We build appliances for a large household brand that reopens our price every year and expects it to fall. The brand wants a robot that vacuums and mops, with a floor station that recharges it, empties its dust, washes and dries its mop, and refills its water. Its customers are families with hard floors, rugs and pets, who want to touch the machine about once a week. Hair must not stop it, and dirty water must not come near mains parts.

The set stands in a hall niche or beside a cupboard, with the robot parked. It must pass under sofas, cross door sills and leave rugs dry. Owners lift out the water containers themselves, and one person carries the set home. We need bought components that have more than one source, and few special tools to write off.

| Need | Target or limit |
|---|---|
| Volume | 60,000 sets a year |
| Cost ex works | €160 a set |
| Niche, robot parked | 390 wide, 540 deep, 480 mm high |
| Robot height | 105 mm at most |
| Mass of the set, dry | 9 kg at most |
| Mains | 230 V, 690 W at most; detachable cord with IEC 60320 C13 plug |
| Sealed suction | at least 18 kPa |
| Vacuuming at full suction | at least 40 min a charge |
| Door sills | up to 20 mm |
| Wet mop over carpet | at least 8 mm above the floor |
| Mopping along walls | at least 2 mm past the robot's widest side |
| Mop wash water | at least 60 °C from 20 °C supply |
| Clean and waste water | at least 2.5 L each |
| Dust kept in the station | at least 1.5 L |
| Safety | IEC 60335-1 and 60335-2-2 |

# The design

**What fits in the niche**

The niche decides the station before anything else does. The robot is about 348 mm across its rubbing strip, so 42 mm of width is left. An emptying turbine in its housing is 92 mm across. Beside the robot it makes 440 mm, which is too wide. Above it, the stack of bay, dust bag and tanks is already 425 mm, and another 92 makes 517, which is too high. The machinery therefore goes behind a bulkhead, and the robot backs in until its tail almost touches that wall. Parked, the set is 489 mm deep, with 51 left for the cord's plug.

Backing in also puts everything that must meet the station at one end: dust port, charging contacts, water valve and mop.

The two tanks sit on top, one behind the other, each across the full width. Side by side, their inner grips would face each other with no room for a hand. The waste tank holds about 97 mm of water over 340 cm², or 3.3 L, before it spills into the float's well; the clean tank has no such well and holds more. The bag hangs between tanks and bay, behind a front panel on magnets. It is sold as 2.5 L, but the chamber lets it swell to 254 x 98 x 71 mm, so I count 1.8 L.

**A robot under 105 mm**

The battery is the bulkiest bought block. Laid flat at the front it takes 38 mm, with the main board over it, the lid at 77 mm and the bought laser scanner's cap at 93.5. The roller lies between the wheels, with bin and fan behind it. Two spinning pads come last, so they wipe away all but the outer 2 mm of the tyre marks.

The pack holds 14.4 V x 5.2 Ah = 75 Wh. I allow 60 W for the fan, 18 for the roller, 5 for the wheels, 2 for the side brush and 5 for sensors and electronics: 90 W, or 50 minutes. The fan is rated 20 kPa. At that suction the bin's emptying flap must span its port, so it is 1.5 mm EPDM; it laps the 18 mm opening by only 1.4 mm a side, so its sag has to be worked out.

**One gearbox, four drives**

Wheels and pads want similar torque at different speeds. Four tailored gearboxes would suit each best, but the cost aim rules them out. One glass-filled nylon case with three 4:1 stages, 64:1 in all, serves both wheels and both pads: 240,000 cases a year from one design. Only covers, motors and the parts on the output differ. For the same reason the drives use plain brushed motors.

The wheel motor gives 5 W at 5,400 rpm, or 8.8 mN m; through 64:1 at 73% that is 0.41 N m. The hardest task is a 20 mm sill. With half of an estimated 28 N on each 68 mm tyre, climbing takes 14 N x 34 mm x 0.91 = 0.43 N m for a moment. The current limit allows 0.8. At that peak the last pinion carries 0.8 / 0.0144 = 56 N on 4 mm of tooth, about 70 MPa. Acetal yields near 65, so the second gear is sintered steel.

The case is also the wheel's arm, pivoted ahead of the axle and 71 mm from it. A spring of about 26.5 N on a 21 mm lever presses the tyre down with 7.9 N, and the axle can drop 30 mm.

**Getting the nose over a sill**

The strip's underside is 15 mm up, too low for a 20 mm sill. A taller body would cost height under sofas, so the caster moves instead. A small gear motor with an M4 screw pushes it out 15 mm, which lifts the strip's front edge to about 35. The tail sinks meanwhile, until the lifted mop pads rest on the floor. The caster carries about 4 N on the level and some 8 N then; the screw is chosen for 20 N, and its thread holds without a brake. Two keels then slide the nose onto the sill.

**Mopping to the wall, and lifting over rugs**

Each pad presses with about 3 N. At a friction of 1 and a mean radius of 46 mm it needs 0.14 N m; its 7 W motor gives 0.29.

A separate lift motor for each pad would add two motors and two leads. Instead the output gear carries two helical ramps. Turned backward, it winds up a cross pin in the spindle while an O-ring holds the spindle back. The 11 mm stroke leaves the raised cloth 9.3 mm above the floor.

The right pad's whole gearbox swings 36° on a post. Its cloth then passes the strip by 3 mm. Dragging it takes 3 N x 71 mm = 0.21 N m. The micro gear motor, 1 W at 60 rpm, gives about 0.05 N m if a third of that power reaches its shaft, and the 10:1 sector makes it 0.5. The side brush arm swings 60° with the same motor and a 4.8:1 sector, for 0.24 N m against an estimated 0.15.

**The roller and hair**

The roller turns at 1,190 rpm through 8:1. Its motor gives 14 mN m, or 0.09 N m at the roller, against 0.07 needed. Hair is led to the middle by helical fins and cut there by a toothed blade, which a slanted ball bearing strokes once a turn. The deck floats on two pivots. A cam with 0.85 mm of throw raises it by 7°; with a deck of about 0.25 kg that takes some 0.015 N m, from a motor with 0.05.

**Hot water beside mains**

The supply is rated 90 W, and turbine and water heater 600 W each, so the controller never runs those two together: 690 W. The 20 V loads add up to some 75 W even with the dryer on, so that figure covers the supply's own losses too. At 170 mL/min, 600 W warms the water by 51 K, from 20 to about 70 °C.

Pumps, valves and heater stand on one carrier that parts them from the power supply. A gutter under the tank deck's seam leads spills to the side walls, and a hood covers the control board. The tower is flame-retardant ABS. The heater has a thermostat and a fuse and is earthed. Hoses push 9 mm onto barbs and are clipped; on silicone nipples they are bonded.

**Making and joining it**

At 60,000 a year the housings are injection moulded: PC-ABS for chassis and bumper, which take the knocks, and ABS for most others. Only visible silver faces are painted. Flat gaskets and cloths are die-cut, blades and contacts stamped, and pad spindles headed and ground.

After the floor sensors, caster, brush deck, wheel modules and pad drives go into the chassis, then fan, ducts, water tank and main board. Bumper and side arm follow, then the upper shell, the battery and its cover from below, and last roller, bin, lids, side brush and pads. Robot leads run over the housings, with slack at each moving arm. On the robot's main board, plugs of one series and pin count share a pin-out, so a swapped lead does no harm.

For service, four screws free the battery. The roller comes out behind a snap-on guard, the pads, held by magnets, pull off, and the wash tray lifts out.

**Check against the brief**

- Volume: not shown. Moulding and stamping suit 60,000 sets, but cycle times and cavities have to be worked out, first for the gear cases.
- Cost: not costed; quotes for parts and moulds must be summed against the €160. The shared gearbox, brushed motors, pads without lift motors and limited painting serve it.
- Niche: met, 348 x 489 x 425 mm.
- Robot height: met on the level, 93.5 mm; about 105, with nothing to spare, while the nose is raised for a sill.
- Mass: about 8 kg by estimate; to be weighed.
- Mains: 600 + 90 = 690 W, met only if 600 W is the upper tolerance of turbine and heater, which their orders must state; C14 inlet.
- Suction: met at the fan, 20 kPa; what reaches the floor is to be tested.
- Running time: to be tested. I estimate 50 min with a new pack; an aged one comes close to 40.
- Sills: missed with the present tyre. Torque suffices, but plain friction would have to be 2.2, so the tyre's blocks must hook the edge. This is my weakest promise. Rubber grips with about 1, so the blocks must become deeper lugs, their depth to be found on rounded sills too; they may run louder on hard floors.
- Mop over carpet: met on the level, 9.3 mm; missed while the nose is raised for a sill, when the cloths touch the floor. A 7 mm sill needs no lift, yet tips the robot enough for that: the caster runs 123 mm ahead of the wheels' axle and the cloths end 164 mm behind it, so their edge sinks 7 x 164 / 123 = 9.3 mm. The controller therefore bars every sill beside carpet while the cloths are wet; such sills wait for a run with dry cloths. The brand must be asked whether it accepts that; if not, the pads need a longer stroke.
- Walls: met, 3 mm, on the right side only. With the pad out, 46 mm stays unwiped between the pads, so it swings out only along walls.
- Wash water: 70 °C at the heater; to be tested at the pads.
- Water: met, 3.3 L in the smaller tank. A brim-full clean tank can outlast the waste tank, whose float then stops the wash.
- Dust: met, 1.8 L.
- Safety: missed. Dirty water isn't kept clear of all mains parts: its pump shares the carrier with the 230 V heater. That pump and its hoses must move into a drained chamber of their own, walled off from every mains part; the room for it behind the bulkhead has to be worked out. The tests to both standards come after that.
- Hair: not shown; roller, side brush and axles have to be run with long hair.
- Weekly touch: not shown. 3.3 L is 19 minutes of washing at 170 mL/min; a week's use has to be worked out.
- Sources and tools: open. Second makers must be named for scanner, camera and fan, and the roughly 80 different moulded parts merged or grouped in shared moulds.

One more fault and one trade-off remain. The seal between brush deck and bin opens once the deck rises by more than about 1.5°, or 1.4 mm at the roller, so a rug can break the suction; its lip must become a bellows that follows the deck. The bumper's mould has steep shut-offs, which get hardened inserts.

The model that follows doesn't yet have the waste pump's chamber, the tyre lugs or the bellows. All three hold up its release for tooling.

design.py (build123d, millimetres) builds the pieces and their assembly, and ends with product, the parts list, where each made piece names the folder of its shop programs. Its other words: bodies: what moves as one, the first standing still; joins: how the copies of a body hold; joints: a tree, each at 0 in the pose drawn; stops: copies that meet at the end of a range; couples: gears, screws, belts and cables; followers: pushed along until they touch; springs: their two ends; cables: drawn only; order: each copy with the way it comes from, and how far; show: about six seconds of the product at work; bends: pressed aside as the other moves; yearly: how many are made in a year; spec: the ratings, loads, sizes and flows of such a product; drives: what moves each axis; tools: tool points with their payload. Part 1 of 5:

FILE: design.py
"""Robot vacuum and mop with its wash station. Millimetres and degrees.

Station pieces stand in the product's frame: y = 0 on the tanks' front, the floor at z = 0.
Robot pieces stand in the robot's frame: the origin on its floor between the wheels, its nose toward -y.
Pieces of a gear train stand in the train's frame: the motor on the z axis, the output along +x.
"""

import functools
import math

from build123d import *


def polar(radius, angle, about=(0, 0)):
    return (about[0] + radius * math.cos(math.radians(angle)), about[1] + radius * math.sin(math.radians(angle)))


def both(*spots):
    """The spots and their mirror images across x = 0."""
    return [(side * x, y) for x, y in spots for side in (1, -1)]


# ---------------------------------------------------------------- moulding and fastening
DRAFT, TALL_DRAFT, SHUT_DRAFT = 1, 0.55, 3.5  # SHUT_DRAFT: edges of notches, along which steel shuts on steel
COVE, MID_COVE, THIN_COVE, FINE_COVE = 1.3, 1.1, 0.9, 0.7  # inside corners, half a wall
GATE_WELL = (2.2, 0.6)  # across and deep: a pin gate's vestige stays under the face
SCREW, SMALL_SCREW = 2.6, 2.2
PILOT = {SCREW: 2.1, SMALL_SCREW: 1.8}
CLEAR = {SCREW: 2.9, SMALL_SCREW: 2.5}
MAGNET_D, MAGNET_H = 6, 2
ARM_PIN_SEAT, AXLE_SEAT, VALVE_SEAT = 5.95, 1.97, 7.3  # for two grooved pins and a silicone valve
GASKET_T, GASKET_GAP = 4, 2.8  # soft foam, 5 kPa when squeezed to its gap
STUB_D, BARB = 5, 9  # for hoses of 4 bore
ZH, PH, XH, VH = 1.5, 2, 2.5, 3.96  # pitches of the JST plugs
PLUG_H, SIDE_PLUG_H = {ZH: 7.3, PH: 8, XH: 9.8, VH: 16.5}, 5.6  # where their wires leave, over the board

# ---------------------------------------------------------------- station, outside
WIDTH, HEIGHT, DEPTH, TOWER_DEPTH = 340, 425, 465, 235
HALF, CORNER, WALL = WIDTH / 2, 18, 2.5
FOOT_H, BAY_TOP, DECK = 2, 123, 253
TOWER_HALF, SEAM_Y = 169.5, 121
CHEEK_HALF, CHEEK_Y, BEVEL_Y, BEVEL_W, PLINTH_TOP = 164.5, 10, 47, 15, 24
RECESS_Y, RECESS_Z = 215, (31, 118)
TANK_DEPTH, TANK_PITCH, TANK_TOP, TANK_WALL, LID_UNDER = 117, 118, 411, 2.2, 413.5
GRIP_W, GRIP_DEEP, GRIP_BOTTOM, LATCH_BOTTOM = 55, 14, 339, 366
HANDLE_W, HANDLE_Y, HANDLE_DEEP = 100, (54, 90), 20
BAND, RIB_PITCH, RIB_W, RIB_DEEP, BAND_BACK = (203, 305), 4, 2, 0.6, 42
FASCIA_HALF, FASCIA_Y, FASCIA_TOP = 169, 1.2, 252.2
SLIT_X, SLIT_W, SLIT_Z = -134, 1.6, (207, 223)
STRIP_LENGTH, STRIP_H, STRIP_T = 292, 2.5, 1.5
RAMP_HALF, RAMP_FRONT, RAMP_CORNER, RAMP_TOP, RAMP_LIP = 166, TOWER_DEPTH - DEPTH, 28, 4, 1.5
TREAD_X, TREAD_Y, TREAD_PITCH, TREADS = (105, 141), -218, 10.4, 6
LANE_HALF, LIP_NOTCHES, BAY_STEP = 63, both((107, RAMP_FRONT)), (68, 2)  # BAY_STEP: where the bay narrows, and by how much
BANK_TOP = (18.4, 22.5)  # lower than the robot's rim

# ---------------------------------------------------------------- station, inside
BAY_HALF, BAY_FLOOR, BULKHEAD = 150, 4.3, 96
BACK, PORT_SEAT, SKIRT_Y, REAR_WALL = BULKHEAD + WALL, BULKHEAD - 2, BEVEL_Y + 3, RECESS_Y - WALL
BAG_X, BAG_Z = (-124, 140), (135, 243)  # the status lamp lies beside it
TOWER_SCREWS = both((122, 17), (122, 150), (122, 228))
DOOR_MAGNETS = both((151, 150), (151, 228))
DUST_PORT, DUST_PORT_Z, BAG_PORT_Z, DUST_DUCT_W, DUCT_EAR = (22, 22), 37, 205, 34, 8  # the port's height on the robot
DUST_DUCT_SCREWS, DUST_DUCT_DEPTH, DUCT_BRIDGE = both((22, 90), (9, 235)), 28, (BAY_TOP + BAG_Z[0]) / 2
TURBINE, TURBINE_D, TURBINE_L, DUCT_GAP = (-67, 186), 84, 78, 2
TURBINE_SCREWS = [polar(51, a, TURBINE) for a in (90, 228, 300)]
TURBINE_BORE, TURBINE_TAIL, MOUNT_SKIRT, MOUNT_KEY, MOUNT_RIBS = TURBINE_D + 4.4, 76, 10, 4, (45, 135, 225, 315)
DRY_SLOT_X, DRY_SLOT_Z, DRY_DEPTH, GRILLE = (58, 102), (21.5, 28), 42, (7, 4)  # GRILLE: openings, and their width
DRY_DUCT_SCREWS = [(-80, 35), (45, 34)]
BLOWER, BLOWER_D, BLOWER_MOUTH = (74, 79), 75, (58, 100, BACK + 13, BACK + 37)
BLOWER_SCREWS = [(BLOWER[0] - 34, BLOWER[1] + 34), (BLOWER[0] + 36, BLOWER[1] + 32)]
SUPPLY, SUPPLY_SIZE = (-77, 96), (87, 52, 30)
SUPPLY_SCREWS = [(SUPPLY[0] + i * 40, SUPPLY[1] + j * 22) for i in (-1, 1) for j in (-1, 1)]
CONTROL, CONTROL_SIZE, HOOD_DEPTH = (66, 179), (80, 96), 41
CONTROL_HOOD_SCREWS = [(CONTROL[0] - 20, CONTROL[1] + 57), (CONTROL[0] + 49.5, CONTROL[1] + 10)]
CONTROL_SCREWS = [(i * 35, j * 43) for i in (-1, 1) for j in (-1, 1)]
CONTROL_SOCKETS = {  # x, y, turn, pitch and pins; a spare pin keys the plugs of dryer, level switches and lamp
    "20 V supply": (-34, 31, 90, VH, 2), "station contacts": (-35, 19, 90, XH, 2), "dryer": (-35, 8.25, 90, XH, 3),
    "docking beacon": (-24, 44, 0, ZH, 4), "level switches": (-12.25, 44, 0, ZH, 5), "tray probe": (-3.5, 44, 0, ZH, 2), "heater sensor": (4.5, 44, 0, ZH, 2),
    "status lamp": (12.5, 44.5, 0, PH, 3), "programming": (21.5, 44, 0, ZH, 3),
    "wash": (35, 34, 90, PH, 2), "wash valve": (35, 26, 90, PH, 2), "waste": (35, 18, 90, PH, 2), "refill valve": (35, 10, 90, PH, 2), "blower": (35, 2, 90, PH, 2),
    "mains": (33, -27, 90, VH, 3), "turbine": (12, -41, 0, VH, 3), "heater": (-14, -41, 0, VH, 3),
}
STAND_OFF = 9
DRAIN, DRAIN_Y, WASH_NOZZLES, PROBE, PROBE_TIP = (0, 19), 86, both((34, 19)), (24.5, 19), 10.5
LAMP, LAMP_SIZE, LAMP_LEAD = (SLIT_X, sum(SLIT_Z) / 2), (8, 22, 4), (SLIT_X - 1, SLIT_Z[0] - 7)
CONTACT_X, CONTACT_Z, REFILL_X, REFILL_Z, BEACON_Z = 46, 58, -27, 52, 64  # heights on the robot
LEAF_T, LEAF_W, LEAF_R, LEAF_RUNS, LEAF_BENDS, LEAF_SCREW_Z = 0.4, 9, 2, (14, 20, 5), (25, -60), 91
PORT_X, PORT_D, PORT_Y, SEAL_D = 138, 10, (105.5, TANK_DEPTH / 2), 13  # PORT_Y: clean tank, waste tank
FLOAT, WASTE_FULL, LID_GASKET, LEDGE_Z, LEDGE_GAP, SOCKET_FLOOR = (30, 70), 356, 3.5, LATCH_BOTTOM + 6, 3.4, 11
LATCH_SCREWS = both((HALF - 8, TANK_DEPTH / 2 - 16), (HALF - 8, TANK_DEPTH / 2 + 16))
RIM_INSET, RIM_T, TIE_X, TANK_MAGNET = (1.3, 11), 2, 62, (80, 70)
REED_OFFSET = 6  # a magnet's pole lies over one end of its reed switch, where its field runs along the reeds
FLOAT_SWITCH, TANK_SWITCH = [(x + REED_OFFSET, y) for x, y in (FLOAT, TANK_MAGNET)]
FEET = both((135, 30), (135, 205))
RAMP_HOOKS, HOOK_HOLE = both((144.5, 18)), 5.2
BASIN_HALF, BASIN_R, BASIN_FRONT, BASIN_BACK, BASIN_Z, SPLASH_TOP, SPLASH_Y = 140, 75.5, -56.5, BULKHEAD - 0.5, (5.3, 12.9), 21, -6
BASIN_FLOOR, BASIN_PEGS, TRAY_T, TRAY_INSET, SCRUB = BASIN_Z[0] + 1.6, both((51, -14), (85, -44)), 1.5, 2.6, 0.7
PEG_HOLE, PEG_PLAY = 4.1, (0.2, 0.2, 0.8, 0.8)
CHOCK_H, RAIL_GAP, RAIL_Y, RAIL_H = 2.5, 0.5, (-135, -105, -66), 6
GUTTER_Y, GUTTER_HALF, WEEP_HOLES = (SEAM_Y - 7, SEAM_Y + 7), 158, both((150, SEAM_Y))
CARRIER_PLAN, CARRIER_Y, CARRIER_LEGS = (-135, 42, 40, 128), 141, [(-127, 112), (-122, 50), (28, 47), (28, 116)]
HEATER, WASH_PUMP, WASTE_PUMP, WASH_VALVE, REFILL_VALVE, INLET = (-29, 108), (-85, 64), (11, 64), (-102, 108), (-37, 64), (108, 75)
HEATER_EARS, PUMP_EARS, VALVE_EARS, INLET_EARS = both((45, 0)), [(0, -18), (0, 18)], [(0, -16), (0, 16)], both((20, 0))

# ---------------------------------------------------------------- robot, outside
ROBOT_Y = -80
ROBOT_Z = RAMP_TOP
BODY_R, LID_R, LIP_R, BODY_TOP, SKIN = 172, 161, 164.3, 77, 2
SHELL_TOP, SHELL_UNDER, RIM_Z, STRIP_Z = BODY_TOP - SKIN, BODY_TOP - 2 * SKIN, 19.6, (15, 17.6)
BUMPER_END, SHELL_START, BUMPER_TRAVEL = 10, 20, 3
WINDOW_Z, FRONT_WINDOW_W, SIDE_WINDOW_W, SIDE_WINDOW_AT = (26, 62), 66, 30, 79
SEAM = [(0, -52), (103, -52), (124, -40), (BODY_R, -40)]
TURRET, TURRET_D, TURRET_Z, COLLAR_R = (0, -53), 69, (85.5, 93.5), (36, 41)
TURRET_POSTS, TURRET_SCREWS = (-100, -80, 20, 160), (-38, -142, 90)
KEYS, KEY_W, KEY_LAMP = [(0, -129), (0, -111)], 19, (-2, -117)
RING_D, RING_PILOT = 58, (36, 34)  # the pilot on the laser head, and over its flat
VENTS, VENT_D = [(45 + 3.4 * i + 1.7 * (j % 2), 25 + 3 * j) for i in range(11) for j in range(13)], 2.4

# ---------------------------------------------------------------- robot, inside
FLOOR_UNDER, FLOOR, BELLY = 20, 22, 10
SHELL_SCREWS, SHELL_SEAT = both((150, 5), (56, -125)) + [(70, 138), (-92, 126)], 70
REAR_MAGNETS, FRONT_MAGNETS = both((125, 92), (75, -20)), both((32, -146), (120, -90))
LID_MAGNETS = REAR_MAGNETS + FRONT_MAGNETS
BUMPER_SCREWS = both(*[polar(160.5, a - 90) for a in (15, 54, 86.5)])
BUMPER_GUIDES, BUMPER_SPRING = both((42, -136)), (42, -127, -111, 17.2)  # x, from y, to y, z
BUMPER_SWITCHES = [(x + 4.7, y + 10.9) for x, y in BUMPER_SCREWS[:2]]  # the lever's tip lies 0.5 behind a boss of the bumper
SKID_Y, NOTCH_TOP = (2, 16), 66
BELLY_PLAN, BELLY_SCREWS, TAB_T = (-67.5, 80, -132, -46), [(-30, -111), (30, -111), (-54, -53), (54, -53)], 1.7
KEEL_X, KEEL_T, KEEL_Y, KEEL_Z, KEEL_STEP = 26, 2.4, (-164, -138, -127, -115), (6, 15.5, 17), -149  # y: nose, sole from and to, heel; z: sole, nose from and to
BATTERY, BATTERY_SIZE = (4, -84), (135, 38, 38)
PLUG_BAY = (BATTERY[0] + 66, BATTERY[0] + 81, BATTERY[1] - 7, BATTERY[1] + 7)
BOARD, BOARD_SIZE, BOARD_Z, BOARD_T = (6, -86), (140, 66), 55, 1.6
BOARD_SCREWS = [(-57, -109), (66, -109), (-16, -59), (66, -59)]
SOCKETS = {  # on the main board: x, y, turn, pitch and pins; plugs of one series and size have one pin-out
    "battery": (56, 3.5, 90, VH, 3), "left wheel": (65.5, -12.5, 90, PH, 6), "left pad": (65.5, 16, 90, PH, 2), "left sensors": (56.5, -11, 90, ZH, 7),
    "metering pump": (56.5, 15.75, 90, ZH, 3), "charging contacts": (-48, 20.4, 90, XH, 2), "right wheel": (-65.5, 0, 90, PH, 6), "right pad": (-65.5, 13.5, 90, PH, 2),
    "pad swing": (-65.5, 22.5, 90, ZH, 2), "side brush": (-65.5, -12.5, 90, PH, 3), "right sensors": (-58, -7, 90, ZH, 7), "docking receiver": (-58, 9, 90, ZH, 4),
    "brush lift": (-58, 20, 90, ZH, 2), "main brush": (53, 29, 0, PH, 2), "suction fan": (41, 19, 180, VH, 4), "laser scanner": (-53.25, 29.5, 0, ZH, 5),
    "side brush swing": (-48, -29.5, 0, ZH, 2), "keys": (-33, -29.5, 0, ZH, 4), "programming": (-16.25, -29.5, 0, ZH, 4), "camera": (16.75, -29.5, 0, ZH, 5),
    "caster lift": (27, -29.5, 0, ZH, 2), "speaker": (39, -29.5, 0, ZH, 2), "carpet sensor": (49.75, -29.5, 0, ZH, 4),
}
SIDE_ENTRY = ("battery", "suction fan")  # upright, their plugs would not pass under the shell
KEY_BOARD, KEY_BOARD_SIZE, KEY_BOARD_Z, KEY_BOARD_SCREWS = (0, -122), (34, 30), 65.4, both((12, -120))
SCANNER_Z, SCANNER_SCREWS = (63.5, 70.8), both((41, -76), (41, -30))
CAMERA_SCREWS, CAMERA_Z = both((28, -157)), (30, 58)
CLIFF_SENSORS = [(68, -134, 27), (-68, -134, -27), (152, 31, 90), (-152, 31, 90)]
WALL_SENSORS = [(155, -32, SIDE_WINDOW_AT), (-155, -32, -SIDE_WINDOW_AT)]
SPEAKER, SONAR = (100, -95), (85, -120)
BIN_HALF, BIN_Y, BIN_TOP, MOUTH, MOUTH_X = 46, (27, 94), 71, (28, 28, 42), -4  # MOUTH: half width, from z, to z
EMPTYING_FLAP_T = 1.5  # stiff enough to span its port under the fan's full suction
FILTER_SIZE, FILTER_X = (60, 44, 12), (27.2, 39.2)  # a plenum of 5 lies behind it
BIN_CATCH_Z, BIN_CATCH_W, BIN_CATCH_OUT, BIN_HOOK_HALF = 61, 10, 0.8, 5.4
FAN, FAN_X, FAN_D, FAN_LEAD_X = (52, 46.2), (48.5, 91.5), 42, 68
FAN_HOOD_SCREWS, DUCT_SCREWS, DUCT_FACE, DUCT_END = [(76, 24.6), (118, 86.4)], [(15.6, 104), (-15.6, 102)], 96.6, 165.8
WATER_TOP, WATER_OUTLET, WATER_VENT, PUMP, DRIP_NOZZLES = 62, (-60, 132), (-45, 148), (98, 118), [(103, 92), (-101, 123.5)]
PUMP_SCREWS = [(PUMP[0] - 11, PUMP[1] + 14), (PUMP[0] + 11, PUMP[1] - 14)]

# ---------------------------------------------------------------- gear trains
MODULE, PRESSURE_ANGLE, SHIFT, BACKLASH = 0.6, 20, 0.35, 0.1
PINION, WHEEL_TEETH, BRUSH_PINION, ARM_TEETH, SWING_PINION, ARM_SECTOR, PAD_SECTOR = 12, 48, 24, 30, 18, 86, 180
STAGE, BRUSH_STAGE, ARM_STAGE = (MODULE * n / 2 for n in (PINION + WHEEL_TEETH, BRUSH_PINION + WHEEL_TEETH, 2 * ARM_TEETH))
OUTPUT, PIVOT, BRUSH_OUTPUT = 3 * STAGE, -17, STAGE + BRUSH_STAGE
ARM = OUTPUT - PIVOT
CASE_W, CASE_WALL, CASE_H, COVER_T, GEAR_Z = 37, 1.6, 13.6, 1.8, (2.2, 5.8, 9.2)
COVER_TOP, BRUSH_CASE_H, BUSH_Z, END_PLAY = CASE_H + COVER_T, 10, 2.7, 0.15
CASE_SCREWS = [(x, y) for x in (STAGE / 2, 2.5 * STAGE) for y in (-15.2, 15.2)]
BRUSH_CASE_SCREWS = [(x, y) for x in (7.5, STAGE + BRUSH_STAGE / 2) for y in (-14.6, 14.6)]
MOTOR_SCREWS, BRUSH_MOTOR_SCREWS, MICRO_SCREWS = [(0, -8.5), (0, 8.5)], [(0, -8), (0, 8)], both((4.5, 0))  # motors 370, 385 and N20
BRACKET_SCREWS, BRACKET_T, BRUSH_MOTOR_Z = both((11, 0)), 1.5, BRUSH_CASE_H + 3.4

# ---------------------------------------------------------------- wheels, caster, brushes and pads
WHEEL_D, WHEEL_W, TRACK, CASE_X, PIVOT_Z, WHEEL_DROP, LEVER = 68, 20, 250, 97, 44, 26, 21
ARM_SLOPE = math.degrees(math.asin((PIVOT_Z - WHEEL_D / 2) / ARM))
PIVOT_Y = -ARM * math.cos(math.radians(ARM_SLOPE))
SPRING_X, ANCHOR_Y, DROP_SWITCH = 104.5, -6, (123, -53.3, 65.8)
HOUSING_SCREWS, HOUSING_ROOF = [(143.5, -25), (143.5, 16), (90, -68)], 70.3
CASTER, CASTER_D, CASTER_TRAIL, CASTER_LIFT, CUP_D, LIFT_SCREW, LIFT_SEAT = (0, -129), 24, 6, 15, 43.2, 29.5, 44.5
ROLLER, ROLLER_D, ROLLER_HALF, CORE_D, HOOD_HALF, HOOD_R, HOOD_BOTTOM = (-4, 19.8), 40.6, 74, 22, 79, 22.8, 5.5
DECK_PIVOT, DECK_ARMS, DECK_LIFT, BRUSH_SLOPE = (-57.5, 30), (-71, 33), 7, 33.6
CAM, CAM_X, CAM_D, CAM_THROW = (-43.5, 27.5), -30, 8, 0.85
GUARD_HOOKS, SKI, BLADE_T, BLADE_TIP, CUTTER_SLANT, NOSE_R = (-55, 55), (13, 8), 0.5, -59.5, 0.18, 5.5  # SKI: length and rise
SIDE_PIVOT, SIDE_ANGLE, SIDE_SWING, SIDE_Z, KEEPER_R, TUFT = (-106, -96), -51.5, 60, (BELLY, 15, 17), 20.5, 56
SIDE_PINION = polar(MODULE * (ARM_SECTOR + SWING_PINION) / 2, 0, SIDE_PIVOT)
SIDE_KEEPER, SIDE_JOURNAL, SIDE_SWEEP = polar(KEEPER_R, 60, SIDE_PIVOT), FLOOR + 11, (-141, -117)  # SIDE_SWEEP: where the arm passes under the bumper
PADS, PAD_D, PAD_ANGLES, PAD_CASE_Z, PAD_SWING = both((67, 98)), 132, (-55, 72), 22.6, 36
PAD_PIVOTS = [polar(-ARM, angle, centre) for angle, centre in zip(PAD_ANGLES, PADS)]
PAD_LIFT, PAD_LEAD, RAMP_Z, CROWN_R, TOWER_H, CLOTH_Z, SPINDLE_Z = 11, 27.5, 14.5, (5.5, 8), 45.5, (9.3, 14.3), (14, 66)
LIFT_TURN, LIFT_PIN_Z = 360 * PAD_LIFT / PAD_LEAD, PAD_CASE_Z + RAMP_Z + PAD_LIFT + 1.3
CROWN_TOP, CAP_T, TOWER_TOP, POST_TOP = RAMP_Z + PAD_LIFT + 3.8, 1.5, TOWER_H + 1.6, COVER_TOP + 2 * END_PLAY
PAD_PINION_AT, SWING_SEAT = PAD_ANGLES[1] + PAD_SWING + 21, 44.5
SWING_SCREWS = [(2, 11), (13.5, 4)]  # outward and sideways from the pinion, clear of the swung case
PAD_PINION = polar(MODULE * (PAD_SECTOR + SWING_PINION) / 2, PAD_PINION_AT, PAD_PIVOTS[1])

# ---------------------------------------------------------------- sketches and features

SUB, CUT_TO = Mode.SUBTRACT, Mode.INTERSECT
PLANES = {"z": (Plane.XY, 1), "y": (Plane.XZ, -1), "x": (Plane.YZ, 1)}


def lean(length, draft=TALL_DRAFT):
    return length * math.tan(math.radians(draft))


def rect(x0, x1, y0, y1, r=0):
    with BuildSketch() as sketch:
        with Locations(((x0 + x1) / 2, (y0 + y1) / 2)):
            RectangleRounded(abs(x1 - x0), abs(y1 - y0), r) if r else Rectangle(abs(x1 - x0), abs(y1 - y0))
    return sketch.sketch


def rects(w, h, spots, r=0):
    with BuildSketch() as sketch:
        with Locations(*spots):
            RectangleRounded(w, h, r) if r else Rectangle(w, h)
    return sketch.sketch


def discs(d, spots=((0, 0),)):
    with BuildSketch() as sketch:
        with Locations(*spots):
            Circle(d / 2)
    return sketch.sketch


def rings(outer, inner, spots=((0, 0),)):
    return discs(outer, spots) - discs(inner, spots)


def poly(*corners, r=0):
    area = sum(a[0] * b[1] - a[1] * b[0] for a, b in zip(corners, corners[1:] + corners[:1]))
    with BuildSketch() as sketch:
        Polygon(*(corners if area > 0 else corners[::-1]), align=None)
        if r:
            fillet(sketch.vertices(), r)
    return sketch.sketch


def bar(a, b, width):
    """A round-ended bar from centre a to centre b."""
    with BuildSketch() as sketch:
        with Locations(((a[0] + b[0]) / 2, (a[1] + b[1]) / 2)):
            SlotCenterToCenter(math.dist(a, b), width, rotation=math.degrees(math.atan2(b[1] - a[1], b[0] - a[0])))
    return sketch.sketch


def sector(r0, r1, a0, a1, about=(0, 0)):
    """The part of a ring between two angles."""
    fan = poly(about, *[polar(2 * r1, a0 + (a1 - a0) * k / 4, about) for k in range(5)])
    return (rings(2 * r1, 2 * r0, [about]) if r0 else discs(2 * r1, [about])) & fan


def hexagon(across_flats):
    return poly(*[polar(across_flats / math.sqrt(3), 60 * k) for k in range(6)])


def flatted(d, over_flat):
    """A D section, the flat toward +y."""
    return discs(d) - rect(-d, d, over_flat - d / 2, d)


def merged(*sketches):
    return sketches[0] + list(sketches[1:])


def pulled(sketch, start, end, draft=DRAFT, axis="z"):
    """The sketch drawn along an axis, widest at start. Along y its coordinates are x, z; along x they are y, z."""
    plane, sign = PLANES[axis]
    base = plane.offset(sign * start)
    way = plane.z_dir * sign * (end - start)
    solids = [Solid.extrude(base * face, way) for face in sketch.faces()]
    if draft:
        neutral = Plane(base.origin, z_dir=way.normalized())
        solids = [s.draft([f for f in s.faces() if abs(f.normal_at().dot(neutral.z_dir)) < 0.5], neutral, draft) for s in solids]
    return Part(Compound(solids).wrapped)


def pad(sketch, start, end, draft=DRAFT, axis="z"):
    add(pulled(sketch, start, end, draft, axis))


def pocket(sketch, mouth, floor, draft=DRAFT, axis="z"):
    add(pulled(sketch, mouth, floor, draft, axis), mode=SUB)


def hollow(sketch, mouth, floor, radius, draft=DRAFT, axis="z"):
    """A pocket whose floor meets its walls in a radius."""
    add(coved(pulled(sketch, mouth, floor, draft, axis), floor, radius, axis), mode=SUB)


def edges_at(shape, level, axis="z"):
    return shape.edges().filter_by(lambda edge: all(abs(getattr(edge @ t, axis.upper()) - level) < 1e-4 for t in (0, 0.4, 1)))


def coved(rooms, floor, radius, axis="z"):
    return Part([room.fillet(radius, edges_at(room, floor, axis)) for room in rooms.solids()])


def inside_corners(shape, edges):
    """Those of the edges along which two faces meet in a hollow corner."""
    sides = {}
    for face in shape.faces():
        for edge in face.edges():
            if edge in edges:
                sides.setdefault(edge, []).append((face.normal_at(edge @ 0.5), edge % 0.5))
    return [edge for edge, ((first, along), *others) in sides.items() if others and first.cross(others[0][0]).dot(along) < -0.5]


def cove(builder, level, radius, axis="z"):
    """Rounds the foot of the walls that stand on the faces at that level."""
    fillet(inside_corners(builder.part, edges_at(builder.part, level, axis)), radius)


def plate(sketch, start, end, axis="z"):
    pad(sketch, start, end, 0, axis)


def pierce(sketch, start, end, axis="z"):
    pocket(sketch, start, end, 0, axis)


def bosses(spots, foot, top, screw=SCREW, axis="z"):
    """Bosses for thread-forming screws, cored down to the wall, with a lead-in."""
    way = math.copysign(1, top - foot)
    pad(discs(2 * screw + 2 * lean(abs(top - foot), TALL_DRAFT), spots), foot - way * 0.4, top, TALL_DRAFT, axis)
    pocket(discs(PILOT[screw] + 0.05, spots), top, foot, TALL_DRAFT, axis)
    lead_in(PILOT[screw], spots, top, -way, axis)


def lead_in(d, spots, mouth, way, axis="z", size=0.3):
    pocket(discs(d + 2 * size, spots), mouth, mouth + way * (size + 0.1), 45, axis)


def gate_well(spot, face, way, d=GATE_WELL[0]):
    pocket(discs(d, [spot]), face, face + way * GATE_WELL[1], 20)


def turned(*profile):
    """A solid about z from its half section, given as (radius, z)."""
    return Solid.revolve(Plane.XZ * poly(*profile).face(), 360, Axis.Z)


def ruled(first, at_first, second, at_second, axis="z"):
    plane, sign = PLANES[axis]
    return Solid.make_loft([plane.offset(sign * at) * s.face().outer_wire() for s, at in ((first, at_first), (second, at_second))], ruled=True)


def mirrored(solid):
    return [solid, solid.mirror(Plane.YZ)]


def moved(spots, by):
    return [(x + by[0], y + by[1]) for x, y in spots]


def towers(spots, top):
    """Tall screw posts on the robot's floor, cored from below."""
    pad(discs(8.6, spots), FLOOR - 0.4, top, TALL_DRAFT)
    pocket(discs(5.4, spots), FLOOR_UNDER, top - 9, TALL_DRAFT)
    pierce(discs(PILOT[SCREW], spots), top, top - 9)
    lead_in(PILOT[SCREW], spots, top, -1)


def drum(radius, top=BODY_TOP):
    """The robot's side: a cone of that radius at its lower rim."""
    return pulled(discs(2 * radius), RIM_Z, top, TALL_DRAFT)


def teeth(count, shift=0, phase=0, span=None):
    """An involute spur gear with a tooth at the angle phase; span gives only the teeth between two angles."""
    pitch, angle = MODULE * count / 2, math.radians(PRESSURE_ANGLE)
    base, tip, root = pitch * math.cos(angle), pitch + MODULE * (1 + shift), pitch - MODULE * (1.25 - shift)
    involute = lambda a: math.tan(a) - a
    half = lambda r: math.degrees((math.pi / 2 + 2 * shift * math.tan(angle)) / count - BACKLASH / (4 * pitch) + involute(angle) - involute(math.acos(base / max(r, base))))
    low, step = max(base, root), 360 / count
    middles = [phase + k * step for k in range(-count, count) if (span[0] <= phase + k * step <= span[1] if span else k >= 0)]
    edges = []
    for middle in middles:
        for side in (-1, 1):
            edges.append(Edge.make_three_point_arc(*[polar(r, middle + side * half(r)) for r in (low, 0.55 * low + 0.45 * tip, tip)]))
            if low > root:
                edges.append(Edge.make_line(polar(root, middle + side * half(low)), polar(low, middle + side * half(low))))
        edges.append(Edge.make_line(polar(tip, middle - half(tip)), polar(tip, middle + half(tip))))
        if not span or middle != middles[-1]:
            edges.append(Edge.make_line(polar(root, middle + half(low)), polar(root, middle + step - half(low))))
    if span:
        edges += [Edge.make_line((0, 0), polar(root, a)) for a in (middles[0] - half(low), middles[-1] + half(low))]
    face = Face(Wire.combine(edges)[0])
    return Sketch([face if face.normal_at().Z > 0 else -face])


# ---------------------------------------------------------------- station, made pieces


def grooves(half, front, corner, mouth, end, tilt):
    """The V grooves of the ribbed band, along the front and round both corners, open at the height mouth."""
    straight, arc = half - corner, math.pi * corner / 2
    section = poly((-0.9 * RIB_W, -0.8 * RIB_DEEP), (0.9 * RIB_W, -0.8 * RIB_DEEP), (0, RIB_DEEP))
    groove = pulled(section, 0, end - mouth, 0).rotate(Axis.X, tilt)
    places, run = [], RIB_PITCH / 2
    while run < straight + arc + BAND_BACK - front - corner:
        turn = min(max(run - straight, 0) / corner, math.pi / 2)
        x = min(run, straight) + corner * math.sin(turn)
        y = front + corner * (1 - math.cos(turn)) + max(run - straight - arc, 0)
        places += [Pos(side * x, y, mouth) * Rot(0, 0, side * math.degrees(turn)) for side in (1, -1)]
        run += RIB_PITCH
    return [place * groove for place in places]


def tank_mouth(inset, r=0):
    """The tank's plan at its rim, inside the two grips; r rounds the corners beside these."""
    grips = rects(2 * (GRIP_DEEP + inset), GRIP_W + 2 * inset, both((HALF, TANK_DEPTH / 2)), 3 + inset)
    plan = rect(inset - HALF, HALF - inset, inset, TANK_DEPTH - inset, CORNER - inset) - grips
    corners = [v for v in plan.vertices() if abs(v.X) > HALF - inset - 0.1 and abs(v.Y - TANK_DEPTH / 2) < GRIP_W / 2 + inset + 0.1]
    return Sketch([plan.face().fillet_2d(r, corners)]) if r else plan


GRIP_ROOM = poly((HALF + 1, GRIP_BOTTOM - 1), (HALF + 1, TANK_TOP), (HALF - 20, TANK_TOP), (HALF - 20, GRIP_BOTTOM + 20))


def tank_body(clean):
    floor, mid = DECK + 4, TANK_DEPTH / 2
    grips = rects(2 * GRIP_DEEP, GRIP_W, both((HALF, mid)), 3)
    ports = both((PORT_X, PORT_Y[0] if clean else PORT_Y[1]))
    with BuildPart() as tank:
        pad(rect(-HALF, HALF, 0, TANK_DEPTH, CORNER), TANK_TOP, DECK, TALL_DRAFT)
        hollow(tank_mouth(TANK_WALL, 3), TANK_TOP, floor + TANK_WALL, MID_COVE, TALL_DRAFT)
        pierce(tank_mouth(RIM_INSET[0] - 0.05), TANK_TOP, TANK_TOP - RIM_T)  # seat of the rim
        hollow(rect(3.5 - HALF, HALF - 3.5, 3.5, TANK_DEPTH - 3.5, CORNER - 3.5), DECK, floor, MID_COVE)
        # grips, with a sloping floor, and the channels that core them from below
        above = pulled(GRIP_ROOM, 0, TANK_DEPTH, 0, "y")
        for room in mirrored(pulled(grips & rect(0, WIDTH, 0, TANK_DEPTH), TANK_TOP, GRIP_BOTTOM - 2, TALL_DRAFT) & above):
            add(room, mode=SUB)
        channel = pulled(rect(HALF - GRIP_DEEP - 1, HALF - 3.7, mid - GRIP_W / 2 - 1, mid + GRIP_W / 2 + 1, 3), DECK, LATCH_BOTTOM, TALL_DRAFT)
        add(mirrored(channel - Pos(0, 0, -3.2) * above), mode=SUB)
        # ledges that the tank is carried by; the latches slide down their gussets and hook under them
        wall, edge = HALF - GRIP_DEEP - 0.5, HALF - LEDGE_GAP
        add(mirrored(pulled(rect(wall, edge, mid - 15, mid + 15), LEDGE_Z, LEDGE_Z + TANK_WALL, 0)))
        slope = pulled(poly((wall, LEDGE_Z + 1), (edge, LEDGE_Z + 1), (edge, LEDGE_Z + TANK_WALL), (wall, LEDGE_Z + 24)), 0, TANK_DEPTH, 0, "y")
        for y in (mid - 10, mid, mid + 10):
            add(mirrored(pulled(rect(wall - 1, HALF, y - 0.8, y + 0.8), LEDGE_Z + 1, LEDGE_Z + 24, TALL_DRAFT) & slope))
        # spigots below the floor; the waste tank's first rises as a standpipe, with a valve at its foot, and its second is blind
        pad(discs(PORT_D, ports), floor + 1, DECK - 9)
        if not clean:
            pad(discs(PORT_D + 6, ports[:1]), floor + 1, TANK_TOP - 35, TALL_DRAFT)
            pocket(discs(PORT_D + 1, ports[:1]), TANK_TOP - 35, floor + TANK_WALL, TALL_DRAFT)
            pocket(discs(PORT_D - 4, ports[1:]), DECK - 9, floor, TALL_DRAFT)
            # the float's well stays dry until the full tank spills into it
            pad(discs(31, [FLOAT]), floor + 1, WASTE_FULL, TALL_DRAFT)
            pocket(discs(26.2, [FLOAT]), WASTE_FULL, floor + TANK_WALL, TALL_DRAFT)
            cove(tank, floor + TANK_WALL, MID_COVE)
        pocket(discs(PORT_D - 3.5, ports if clean else ports[:1]), floor + TANK_WALL, DECK - 9, TALL_DRAFT)
        bosses([FLOAT], floor + TANK_WALL, floor + 22)
        if clean:
            plate(rings(MAGNET_D + 3, MAGNET_D + 0.1, [TANK_MAGNET]), floor, floor - MAGNET_H - 0.5)  # its magnet tells that the tank is there
            taper = lean(TANK_TOP - DECK)
            add(grooves(HALF - taper, taper, CORNER - taper, DECK, BAND[1], TALL_DRAFT + 0.15), mode=SUB)
    return tank.part


def make_clean_tank():
    return tank_body(True)


def make_waste_tank():
    return tank_body(False)


def make_tank_rim():
    """Welded into the tank's mouth: it carries the gasket, and its two ties hold the long walls against the water."""
    outer, inner = RIM_INSET
    with BuildPart() as rim:
        plate(tank_mouth(outer), TANK_TOP - RIM_T, TANK_TOP)
        end = HALF - GRIP_DEEP - inner
        openings = [(-end, -TIE_X - 5), (5 - TIE_X, TIE_X - 5), (TIE_X + 5, end)]
        pierce(merged(*[rect(*x, inner, TANK_DEPTH - inner, 12) for x in openings]), TANK_TOP - RIM_T, TANK_TOP)
    return rim.part


def make_tank_lid():
    under = HEIGHT - TANK_WALL
    handle = rect(-HANDLE_W / 2, HANDLE_W / 2, *HANDLE_Y, 6)
    with BuildPart() as lid:
        pad(rect(-HALF, HALF, 0, TANK_DEPTH, CORNER), LID_UNDER, HEIGHT)
        fillet(lid.edges().group_by(Axis.Z)[-1], 0.8)
        pocket(tank_mouth(TANK_WALL + 0.6, 1.5), LID_UNDER, under)
        pocket(rects(GRIP_DEEP - 2.6, GRIP_W - 2, both((HALF - GRIP_DEEP / 2 - 0.9, TANK_DEPTH / 2)), 2), LID_UNDER, under)
        pad(rect(-HANDLE_W / 2 - 2, HANDLE_W / 2 + 2, HANDLE_Y[0] - 2, HANDLE_Y[1] + 2, 8), under, HEIGHT - HANDLE_DEEP - 2)
        cove(lid, under, MID_COVE)
        fillet(edges_at(lid.part, HEIGHT - HANDLE_DEEP - 2), MID_COVE + 2)
        bosses(LATCH_SCREWS, under, LID_UNDER)
        hollow(handle, HEIGHT, HEIGHT - HANDLE_DEEP, MID_COVE)
        pierce(discs(1.5, [(-HANDLE_W / 2 + 8, HANDLE_Y[0] + 6)]), HEIGHT - HANDLE_DEEP, HEIGHT - HANDLE_DEEP - 2)  # vent
    return lid.part


def make_lid_gasket():
    return gasket(tank_mouth(1.2) - tank_mouth(5.2), LID_GASKET)


def make_tank_latch():
    """Its origin lies under the lid, in the tank's side face."""
    low, half = LATCH_BOTTOM - LID_UNDER, GRIP_W / 2 - 1.5
    hook, barb = LEDGE_Z - LID_UNDER, -LEDGE_GAP - 2.6
    with BuildPart() as latch:
        pad(rect(-half, half, low, 0.0, 3) + rect(-half, half, -6, 0), -2.9, -0.7, axis="x")
        chamfer(latch.faces().sort_by(Axis.X)[-1].edges().sort_by(Axis.Z)[-1], 1.2)
        pad(rect(-half, half, -2, 0), -2.9, -GRIP_DEEP + 1.5, TALL_DRAFT, "x")
        plate(rect(-14, 14, hook - 1.6, hook) + rects(1.4, 5, [(y, hook - 2.5) for y in (-10, 0, 10)]), -2.9, barb, "x")
        pierce(poly((barb, hook - 0.8), (-2.9, hook - 5), (barb, hook - 5)), -15, 15, "y")
        for y in (-16, 16):
            pierce(bar((-8, y), (-20, y), CLEAR[SCREW]), -3, 1)
    return latch.part


def make_light_strip():
    with BuildPart() as strip:
        plate(rect(-STRIP_T / 2, STRIP_T / 2, 0, STRIP_H), -STRIP_LENGTH / 2, STRIP_LENGTH / 2, "x")
    return strip.part


def make_status_lens():
    with BuildPart() as lens:
        plate(rect(-SLIT_W / 2 + 0.05, SLIT_W / 2 - 0.05, 0, 4), SLIT_Z[0] + 0.1, SLIT_Z[1] - 0.1)
    return lens.part


def fascia_plan(inset):
    front, back = FASCIA_HALF - lean(CORNER) - inset, FASCIA_HALF + lean(100 - CORNER) - inset
    return poly((-front, FASCIA_Y + inset), (front, FASCIA_Y + inset), (back, 100), (-back, 100), r=CORNER - inset)


def make_fascia():
    inner = FASCIA_Y + TANK_WALL
    with BuildPart() as fascia:
        pad(rect(-HALF - 5, HALF + 5, BAY_TOP - 0.4, FASCIA_TOP + 0.4), BEVEL_Y - 0.5, 0, TALL_DRAFT, "y")
        add(pulled(fascia_plan(0), 0, HEIGHT, 0), mode=CUT_TO)
        pierce(fascia_plan(TANK_WALL), 0, HEIGHT)
        # the rim that closes the bag chamber, and the magnets' cups
        pad(bag_mouth(-4) - bag_mouth(-2), inner, CHEEK_Y - 2, axis="y")
        pad(bag_mouth(0.6) - bag_mouth(2.4), inner, CHEEK_Y + 7, axis="y")
        pad(rects(1.3, BAG_Z[1] - BAG_Z[0] - 3, [(24 * k, sum(BAG_Z) / 2) for k in range(-4, 5)]), inner, CHEEK_Y + 6.5, TALL_DRAFT, "y")  # against the turbine's 20 kPa
        pad(discs(MAGNET_D + 3, DOOR_MAGNETS), inner, CHEEK_Y, axis="y")
        pierce(discs(MAGNET_D + 0.1, DOOR_MAGNETS), CHEEK_Y, CHEEK_Y - MAGNET_H, "y")
        pierce(discs(MAGNET_D - 2, DOOR_MAGNETS), CHEEK_Y, inner, "y")
        add(grooves(FASCIA_HALF + 0.1, FASCIA_Y, CORNER, FASCIA_TOP + 1, BAND[0], 0), mode=SUB)
        pierce(rect(SLIT_X - SLIT_W / 2, SLIT_X + SLIT_W / 2, *SLIT_Z), 0, inner, "y")
    return fascia.part


def bag_mouth(inset):
    return rect(BAG_X[0] + inset, BAG_X[1] - inset, BAG_Z[0] + inset, BAG_Z[1] - inset, 10 - inset)


def bay_room(grow, back):
    front = pulled(rect(-BAY_HALF - grow, BAY_HALF + grow, BAY_FLOOR - 0.8 * grow, BAY_TOP + grow, 2 + grow), CHEEK_Y, back + 1, TALL_DRAFT, "y")
    steps = mirrored(pulled(rect(BAY_HALF - BAY_STEP[1] + grow, WIDTH, -20, HEIGHT), back + 2, BAY_STEP[0] + grow, TALL_DRAFT, "y"))
    return (front & pulled(rect(-BAY_HALF - grow, BAY_HALF + grow, -100, back, 20 + grow), 0, HEIGHT, 0)) - steps


def dust_port(grow=0, z=0):
    return rects(DUST_PORT[0] + 2 * grow, DUST_PORT[1] + 2 * grow, [(0, z)], 4 + grow)


DUCT_EARS = DUST_DUCT_SCREWS + DRY_DUCT_SCREWS + TURBINE_SCREWS + CONTROL_HOOD_SCREWS + CARRIER_LEGS


def make_tower_frame():
    """Cheeks, bay and bag chamber; the machinery is screwed to their back."""
    face, low = CHEEK_Y + WALL, FOOT_H - 0.2
    with BuildPart() as frame:
        pad(rect(-CHEEK_HALF, CHEEK_HALF, low, DECK), SKIRT_Y, CHEEK_Y, TALL_DRAFT, "y")
        fillet([e for e in frame.faces().sort_by(Axis.Y)[0].edges() if abs(e.center().X) > 100], 6)
        room = pulled(rect(WALL - CHEEK_HALF, CHEEK_HALF - WALL, low + WALL, DECK - WALL), SKIRT_Y, face, TALL_DRAFT, "y").solid()
        add(room.fillet(3.5, [e for e in room.faces().sort_by(Axis.Y)[0].edges() if abs(e.center().X) > 100]), mode=SUB)
        add(bay_room(WALL, BACK))
        pad(bag_mouth(-WALL), CHEEK_Y + 1, BACK, TALL_DRAFT, "y")
        fillet(inside_corners(frame.part, [e for e in frame.edges() if e.center().Y < SKIRT_Y - 1]), COVE)
        pad(rects(4.6, BAG_Z[0] - BAY_TOP, both((DUST_DUCT_W / 2 - 1, DUCT_BRIDGE))), face - 0.5, BACK, TALL_DRAFT, "y")  # carry the dust duct's seal from bay to bag chamber
        fillet(inside_corners(frame.part, [e for e in frame.edges() if abs(e.center().X) < DUST_DUCT_W and abs(e.center().Z - DUCT_BRIDGE) < 6]), THIN_COVE)
        coves = coved(pulled(rect(-HALF, HALF, BAY_FLOOR, BAY_TOP), CHEEK_Y, BULKHEAD, TALL_DRAFT, "y"), BULKHEAD, COVE, "y")
        add(bay_room(0, BULKHEAD) & coves, mode=SUB)
        hollow(bag_mouth(0), CHEEK_Y, BULKHEAD, COVE, TALL_DRAFT, "y")
        pad(discs(MAGNET_D + 3, DOOR_MAGNETS), face, face + 1.5, axis="y")
        pierce(discs(MAGNET_D + 0.1, DOOR_MAGNETS), CHEEK_Y, CHEEK_Y + MAGNET_H, "y")
        bosses(TOWER_SCREWS, BACK, SEAM_Y - 1, axis="y")
        bosses(DUCT_EARS + both((CONTACT_X, LEAF_SCREW_Z)), BACK, BACK + DUCT_EAR, axis="y")
        bosses(SUPPLY_SCREWS + moved(CONTROL_SCREWS, CONTROL), BACK, BACK + STAND_OFF + 1, axis="y")
        bosses(BLOWER_SCREWS, BACK, BACK + STAND_OFF + 1, axis="y")
        # dust: robot's port, bag spigot, and the grille before the turbine
        pad(discs(29, [(0, BAG_PORT_Z)]), BULKHEAD, BULKHEAD - 14, axis="y")
        pocket(discs(25, [(0, BAG_PORT_Z)]), BACK, BULKHEAD - 14, axis="y")
        plate(dust_port(4.5, DUST_PORT_Z + ROBOT_Z), BULKHEAD, PORT_SEAT, "y")
        pocket(dust_port(0, DUST_PORT_Z + ROBOT_Z), BACK, PORT_SEAT, axis="y")
        pierce(rects(4, 28, [(TURBINE[0] + 7 * k, TURBINE[1]) for k in range(-2, 3)], 1.5), BULKHEAD, BACK, "y")
        pad(rects(1.6, 80, [(x, sum(BAG_Z) / 2) for x in (-100, -40, 40, 100)]), BULKHEAD, BULKHEAD - 5, axis="y")
        fillet([e for e in edges_at(frame.part, BULKHEAD, "y") if abs(e.center().X) < 105 and abs(e.length - 80) < 1e-3], FINE_COVE)
        # water and air to the pads, and the holes of beacon, refill nozzle and contact leads
        pad(discs(5.4, WASH_NOZZLES), BULKHEAD, BULKHEAD - 8, axis="y")
        pad(discs(STUB_D + 0.1, WASH_NOZZLES), BACK, BACK + BARB, TALL_DRAFT, "y")
        pocket(discs(2.8, WASH_NOZZLES), BACK + BARB, BULKHEAD - 8, TALL_DRAFT, "y")
        count, width = GRILLE
        pitch = (DRY_SLOT_X[1] - DRY_SLOT_X[0] - width) / (count - 1)
        slots = rects(width, DRY_SLOT_Z[1] - DRY_SLOT_Z[0], both(*[(DRY_SLOT_X[0] + width / 2 + k * pitch, sum(DRY_SLOT_Z) / 2) for k in range(count)]), 1)
        plate(rects(1.4, 10, both(*[(CONTACT_X + side * (LEAF_W / 2 + 0.9), LEAF_SCREW_Z) for side in (1, -1)])), BULKHEAD, BULKHEAD - 1.5, "y")  # keep the contacts straight
        holes = discs(6.5, [DRAIN]) + discs(5.1, [PROBE]) + discs(7.6, [(REFILL_X, REFILL_Z + ROBOT_Z)]) + discs(3, both((CONTACT_X, LEAF_SCREW_Z + 5.5))) + discs(8.1, [(-REFILL_X, BEACON_Z + ROBOT_Z)])
        pierce(slots + holes + discs(PILOT[SCREW] - 0.2, both((CONTACT_X, LEAF_SCREW_Z))), BULKHEAD, BACK, "y")
        pierce(discs(4, [LAMP_LEAD]), CHEEK_Y, face, "y")
        pierce(discs(HOOK_HOLE, RAMP_HOOKS), 0, BAY_FLOOR + 1)
    return frame.part


def port_holes(y):
    pierce(discs(SEAL_D, both((PORT_X, y))), DECK - 5, DECK + 1)


def cheek_step(y, floor, radius):
    corners = poly((-40, floor - 1.2), (y, floor), (y, HEIGHT), (-40, HEIGHT)).face()
    return Sketch([corners.fillet_2d(radius, [corners.vertices().sort_by_distance((y, floor, 0))[0]])])


def bay_notch():
    """In the sleeve's floor, for the bay."""
    half = BAY_HALF + 3.5 + lean(BACK + 0.5 - SKIRT_Y + 1, SHUT_DRAFT)
    return pulled(rect(-half, half, -8, 7.5), SKIRT_Y - 1, BACK + 0.5, SHUT_DRAFT, "y")


def make_tower_sleeve():
    """The tower's sides between cheeks and seam, with the bevelled step and the plinths."""
    low, inside = FOOT_H - 0.8, CHEEK_HALF + 0.3 + lean(SEAM_Y - SKIRT_Y)
    with BuildPart() as sleeve:
        pad(rect(-TOWER_HALF, TOWER_HALF, low, DECK), SEAM_Y, CHEEK_Y - 2, TALL_DRAFT, "y")
        fillet([e for e in sleeve.faces().sort_by(Axis.Y)[0].edges() if abs(e.center().X) > 100], 3)
        pocket(rect(WALL - TOWER_HALF, TOWER_HALF - WALL, low + WALL, DECK - WALL), SEAM_Y, BEVEL_Y + BEVEL_W + 2, TALL_DRAFT, "y")
        pocket(rect(-inside, inside, low + WALL + 0.1, DECK - WALL - 0.1), SEAM_Y, SKIRT_Y - 1, TALL_DRAFT, "y")
        pocket(rect(-CHEEK_HALF - 0.3, CHEEK_HALF + 0.3, -10, HEIGHT), SKIRT_Y, 0, -TALL_DRAFT, "y")
        add(bay_notch(), mode=SUB)
        edge, land = cheek_step(BEVEL_Y + 2, PLINTH_TOP, 23), CHEEK_HALF + 1.2
        bevel = ruled(edge, land, cheek_step(BEVEL_Y + BEVEL_W + 3, PLINTH_TOP - 1.5, 32), TOWER_HALF + 0.3, "x")
        add(mirrored(bevel) + mirrored(pulled(edge, land, CHEEK_HALF - 1, 0, "x")), mode=SUB)
        port_holes(PORT_Y[0])
    return sleeve.part


def rear_room(inset):
    box = pulled(rect(inset - TOWER_HALF, TOWER_HALF - inset, FOOT_H - 0.8 + inset, DECK - inset), SEAM_Y, TOWER_DEPTH, TALL_DRAFT, "y")
    plan = pulled(rect(inset - TOWER_HALF, TOWER_HALF - inset, 0, TOWER_DEPTH - 1.5 - inset, CORNER - inset), 0, HEIGHT, 0)
    recess = pulled(rect(-WIDTH, WIDTH, RECESS_Z[0] - inset, RECESS_Z[1] + inset), TOWER_DEPTH, RECESS_Y - inset, 2, "y")
    return (box & plan) - coved(recess, RECESS_Y - inset, COVE + inset, "y")


UNITS = [(HEATER, HEATER_EARS), (WASH_PUMP, PUMP_EARS), (WASTE_PUMP, PUMP_EARS), (REFILL_VALVE, VALVE_EARS), (WASH_VALVE, VALVE_EARS)]

UNIT_SCREWS, UNIT_FACE = [spot for centre, ears in UNITS for spot in moved(ears, centre)], CARRIER_Y + 7.5


def weep_notches():
    # they let out what the gutter brings down
    return pulled(rects(8, 6, [(x, FOOT_H) for x, _ in WEEP_HOLES]), SEAM_Y, SEAM_Y + 3, 3, "y")


def make_tower_rear():
    back = TOWER_DEPTH - 1.5
    with BuildPart() as rear:
        add(rear_room(0))
        chamfer(rear.faces().sort_by(Axis.Y)[0].edges(), 0.4)
        add(rear_room(WALL), mode=SUB)
        pad(discs(16, TOWER_SCREWS), back - 1, SEAM_Y - 1, TALL_DRAFT, "y")
        fillet(inside_corners(rear.part, rear.edges()), COVE)
        pocket(discs(12, TOWER_SCREWS), back, SEAM_Y + 1, TALL_DRAFT, "y")
        pierce(discs(CLEAR[SCREW], TOWER_SCREWS), SEAM_Y - 1, SEAM_Y + 1, "y")
        bosses(moved(INLET_EARS, INLET), REAR_WALL, REAR_WALL - DUCT_EAR, axis="y")
        pierce(rects(27.5, 32, [INLET], 2) + discs(PILOT[SCREW] - 0.2, moved(INLET_EARS, INLET)), REAR_WALL, RECESS_Y, "y")  # IEC 60320 C14 with fuse
        pierce(rects(3, 56, [(7 * k, TURBINE[1]) for k in range(-14, 15)], 1.4), back - WALL, back, "y")  # vents
        port_holes(TANK_PITCH + PORT_Y[1])
        add(weep_notches(), mode=SUB)
    return rear.part


def gutter_section():
    """Its flange is glued under the deck, ahead of the seam."""
    (front, back), top, t = GUTTER_Y, DECK - WALL - 0.08, 1.2
    return [(front, top), (front + 5, top), (front + 5, top - 5.3), (back - t, top - 5.3), (back - t, top - 1), (back, top - 1), (back, top - 5.3 - t), (front + 5 - t, top - 5.3 - t), (front + 5 - t, top - t), (front, top - t)]


def make_seam_gutter():
    """Leads what is spilt through the deck's seam to the side walls, clear of the electrics."""
    with BuildPart() as gutter:
        plate(poly(*gutter_section()), -GUTTER_HALF, GUTTER_HALF, "x")
    return gutter.part


def make_pump_carrier():
    """Bears pumps, valves and heater on its back, and parts them and their hoses from the supply."""
    back, seat = CARRIER_Y + 2, BACK + DUCT_EAR
    with BuildPart() as carrier:
        plate(rect(*CARRIER_PLAN, 5), CARRIER_Y, back, "y")
        pad(rect(*CARRIER_PLAN, 5) - rect(*[v + 1.6 * way for v, way in zip(CARRIER_PLAN, (1, -1, 1, -1))], 3.4), back, back + 4, axis="y")
        pad(discs(11, CARRIER_LEGS), CARRIER_Y, seat, TALL_DRAFT, "y")
        pocket(discs(7.4, CARRIER_LEGS), back, seat + 2, TALL_DRAFT, "y")
        pierce(discs(CLEAR[SCREW], CARRIER_LEGS), seat, seat + 2, "y")
        bosses(UNIT_SCREWS, back, UNIT_FACE, axis="y")
        pierce(discs(PILOT[SCREW] - 0.1, UNIT_SCREWS), CARRIER_Y, back, "y")
    return carrier.part


def ramp_plan(inset):
    return rect(inset - RAMP_HALF, RAMP_HALF - inset, RAMP_FRONT + inset, 100, RAMP_CORNER - inset) & rect(-HALF, HALF, -300, CHEEK_Y - 2.3 - inset)


def ramp_banks(drop):
    side = poly((-205, 0), (-205, 2 - drop / 2), (-85, BANK_TOP[0] - drop), (-62, BANK_TOP[0] - drop), (-34, BANK_TOP[1] - drop), (20, BANK_TOP[1] - drop), (20, 0))
    across = poly((TREAD_X[1] + 1 + drop * 1.3, 0), (TREAD_X[1] + 1 + drop * 1.3, 2), (156 + drop * 1.3, 25), (HALF, 25), (HALF, 0))
    return mirrored(pulled(side, 0, HALF, 0, "x") & pulled(across, RAMP_FRONT, 20, 0, "y") & pulled(ramp_plan(drop), 0, 30, 2))


def make_ramp():
    level = -150
    surface = lambda y: RAMP_LIP + (RAMP_TOP - RAMP_LIP) * (y - RAMP_FRONT) / (level - RAMP_FRONT)
    with BuildPart() as ramp:
        plate(poly((RAMP_FRONT, 0), (RAMP_FRONT, RAMP_LIP), (level, RAMP_TOP), (20, RAMP_TOP), (20, 0)), -HALF, HALF, "x")
        plate(poly((RAMP_FRONT, 0), (RAMP_FRONT, RAMP_LIP + 0.5), (RAMP_FRONT + 10, RAMP_TOP), (level, RAMP_TOP), (level, 0)), -LANE_HALF, LANE_HALF, "x")
        add(pulled(ramp_plan(0), 0, 30, 2), mode=CUT_TO)
        add(ramp_banks(0))
        pocket(rects(4, 5, LIP_NOTCHES, 0.8), RAMP_TOP, 0, 2)
        for y in [TREAD_Y + k * TREAD_PITCH for k in range(TREADS)]:
            pad(merged(*[bar((side * (TREAD_X[0] + 1), y), (side * (TREAD_X[1] - 1), y), 2.6) for side in (1, -1)]), surface(y) - 0.2, min(surface(y) + 0.9, RAMP_TOP), 20)
        # chocks hold the docked robot against contacts and gasket
        touch = ROBOT_Y - math.sqrt(CHOCK_H * (WHEEL_D - CHOCK_H))
        chock = poly((touch + 2, RAMP_TOP - 0.5), (touch, RAMP_TOP + CHOCK_H), (touch - 1.5, RAMP_TOP + CHOCK_H), (touch - 7, RAMP_TOP - 0.5))
        add(mirrored(pulled(chock, TRACK / 2 - 12, TRACK / 2 + 12, 0, "x")))
        # rails lead the tyres to the middle, so that the nozzle finds its valve
        gauge = TRACK / 2 + WHEEL_W / 2 + RAIL_GAP
        rail = [(gauge + 6, RAIL_Y[0]), (gauge, RAIL_Y[1]), (gauge, RAIL_Y[2])]
        add(mirrored(pulled(poly(*rail, *[(x + 2.2, y) for x, y in rail[::-1]]), RAMP_TOP - 0.5, RAMP_TOP + RAIL_H)))
        # the basin's pegs: slots across, since PP and ABS shrink differently, the outer ones longer
        pierce(merged(*[bar((x - play, y), (x + play, y), PEG_HOLE) for (x, y), play in zip(BASIN_PEGS, PEG_PLAY)]), 0, RAMP_TOP)
        # hollow underneath, with ribs
        for bank in ramp_banks(WALL):
            room = (bank & pulled(rect(-HALF, HALF, -170, 20), 0, 30)).solid()
            add(room.fillet(COVE, [e for e in room.edges() if e.center().Z > RAMP_TOP + 1 and abs((e % 0.5).Y) > 0.9]), mode=SUB)
        hollow(rects(32, 36, [(34 * (i + 0.5), -14 - 38 * j) for i in range(-4, 4) for j in range(4)], 2), 0, 1.6, MID_COVE)
        # hooks that drop into the bay's floor
        for x, y in RAMP_HOOKS:
            pad(rect(x - 4, x + 4, 2, CHEEK_Y - 2.4), RAMP_TOP - 1, BAY_FLOOR + 2.3)
            plate(bar((x, 6), (x, y), 7.6), BAY_FLOOR + 0.3, BAY_FLOOR + 2.3)
        pad(discs(4.4, RAMP_HOOKS), BAY_FLOOR + 0.3, FOOT_H + 0.3)
    return ramp.part


DOCKED_PADS = moved(PADS, (0, ROBOT_Y))


def basin_plan(inset):
    lobes = discs(2 * (BASIN_R - inset), DOCKED_PADS) + rect(-HALF, HALF, DOCKED_PADS[0][1], 2 * BULKHEAD)
    return lobes & rect(inset - BASIN_HALF, BASIN_HALF - inset, BASIN_FRONT + inset, BASIN_BACK - inset, 18 - inset)


def basin_notches():
    """The lowered front, and the notch at the back for nozzles, probe and drain."""
    rim = BASIN_Z[1]
    front = pulled(poly((-BULKHEAD, rim), (SPLASH_Y - 8, rim), (SPLASH_Y, SPLASH_TOP), (-BULKHEAD, SPLASH_TOP)), -HALF, HALF, 0, "x")
    return [front, pulled(poly((-39, rim + 2), (39, rim + 2), (41, SPLASH_TOP), (-41, SPLASH_TOP)), BULKHEAD - 5, SEAM_Y, 0, "y")]


def make_wash_basin():
    """Stays in the bay. The pads come in over its front, which lies beyond their spray; its sides and back are splash walls."""
    low = BASIN_Z[0]
    with BuildPart() as basin:
        pad(basin_plan(0), SPLASH_TOP, low)
        pocket(basin_plan(1.8), SPLASH_TOP, BASIN_FLOOR)
        add(basin_notches(), mode=SUB)
        pad(discs(3.6, BASIN_PEGS), low, RAMP_TOP - 2.4)
        pad(merged(*[bar((x - 28, -35), (x + 28, -35), 1.4) for x, _ in DOCKED_PADS]), low, RAMP_TOP)
        for y in (13, 72):
            pad(bar((-100, y), (100, y), 1.4), low, BAY_FLOOR + lean(y + 1 - CHEEK_Y))
    return basin.part


def make_wash_tray():
    """Lifts out of the basin to be rinsed. It fills the floor, all but the sump round the strainer."""
    top, crest = BASIN_FLOOR + TRAY_T, ROBOT_Z + CLOTH_Z[0] + SCRUB
    with BuildPart() as tray:
        plate(basin_plan(TRAY_INSET) - rect(-28, 28, DRAIN_Y - 22, 2 * BULKHEAD, 5), BASIN_FLOOR, top)
        # washboards, on which the pads scrub, and troughs in which the nozzles' water wells up under them
        bends = [both((WASH_NOZZLES[0][0], y)) for y in (BULKHEAD - 13, BULKHEAD - 28)] + [both(polar(20, 123, DOCKED_PADS[0]))]
        troughs = lambda width: merged(*[bar(a[k], b[k], width) for a, b in zip(bends, bends[1:]) for k in (0, 1)])
        pad(merged(troughs(8.4), *[bar(polar(16, a, c), polar(60, a, c), 1.6) for c in DOCKED_PADS for a in (30, 150, 270)]), top, crest)
        pocket(troughs(5.4), crest, top)
    return tray.part


def make_strainer():
    """A comb with gaps of 1.2 round the drain; its origin lies under the drain."""
    with BuildPart() as strainer:
        plate(rect(-19, 19, -16, 3.5, 3) - bar((0, 0), (0, 8), 7.4), 4.5, 6)
        pad(discs(2, [(3.2 * k, -14) for k in range(-5, 6)] + both(*[(17, -11 + 3.2 * k) for k in range(5)])), 4.5, 0)
    return strainer.part


def duct(plan, depth, ears, gap=0, radius=MID_COVE):
    """A trough that the bulkhead closes, its ears standing on the frame's bosses; gap is the room for a gasket."""
    pad(plan(0), BACK + gap, BACK + depth, axis="y")
    pad(discs(11.4, ears), BACK + gap, BACK + DUCT_EAR + 2, axis="y")
    hollow(plan(2), BACK, BACK + depth - 2, radius, axis="y")
    pocket(discs(5.9, ears), BACK, BACK + DUCT_EAR, axis="y")
    pierce(discs(CLEAR[SCREW], ears), BACK + DUCT_EAR, BACK + DUCT_EAR + 2, "y")


def dust_plan(inset):
    return rect(inset - DUST_DUCT_W / 2, DUST_DUCT_W / 2 - inset, DUST_PORT_Z + ROBOT_Z - DUST_PORT[1] / 2 - 5 + inset, BAG_PORT_Z + 25 - inset, 7 - inset)
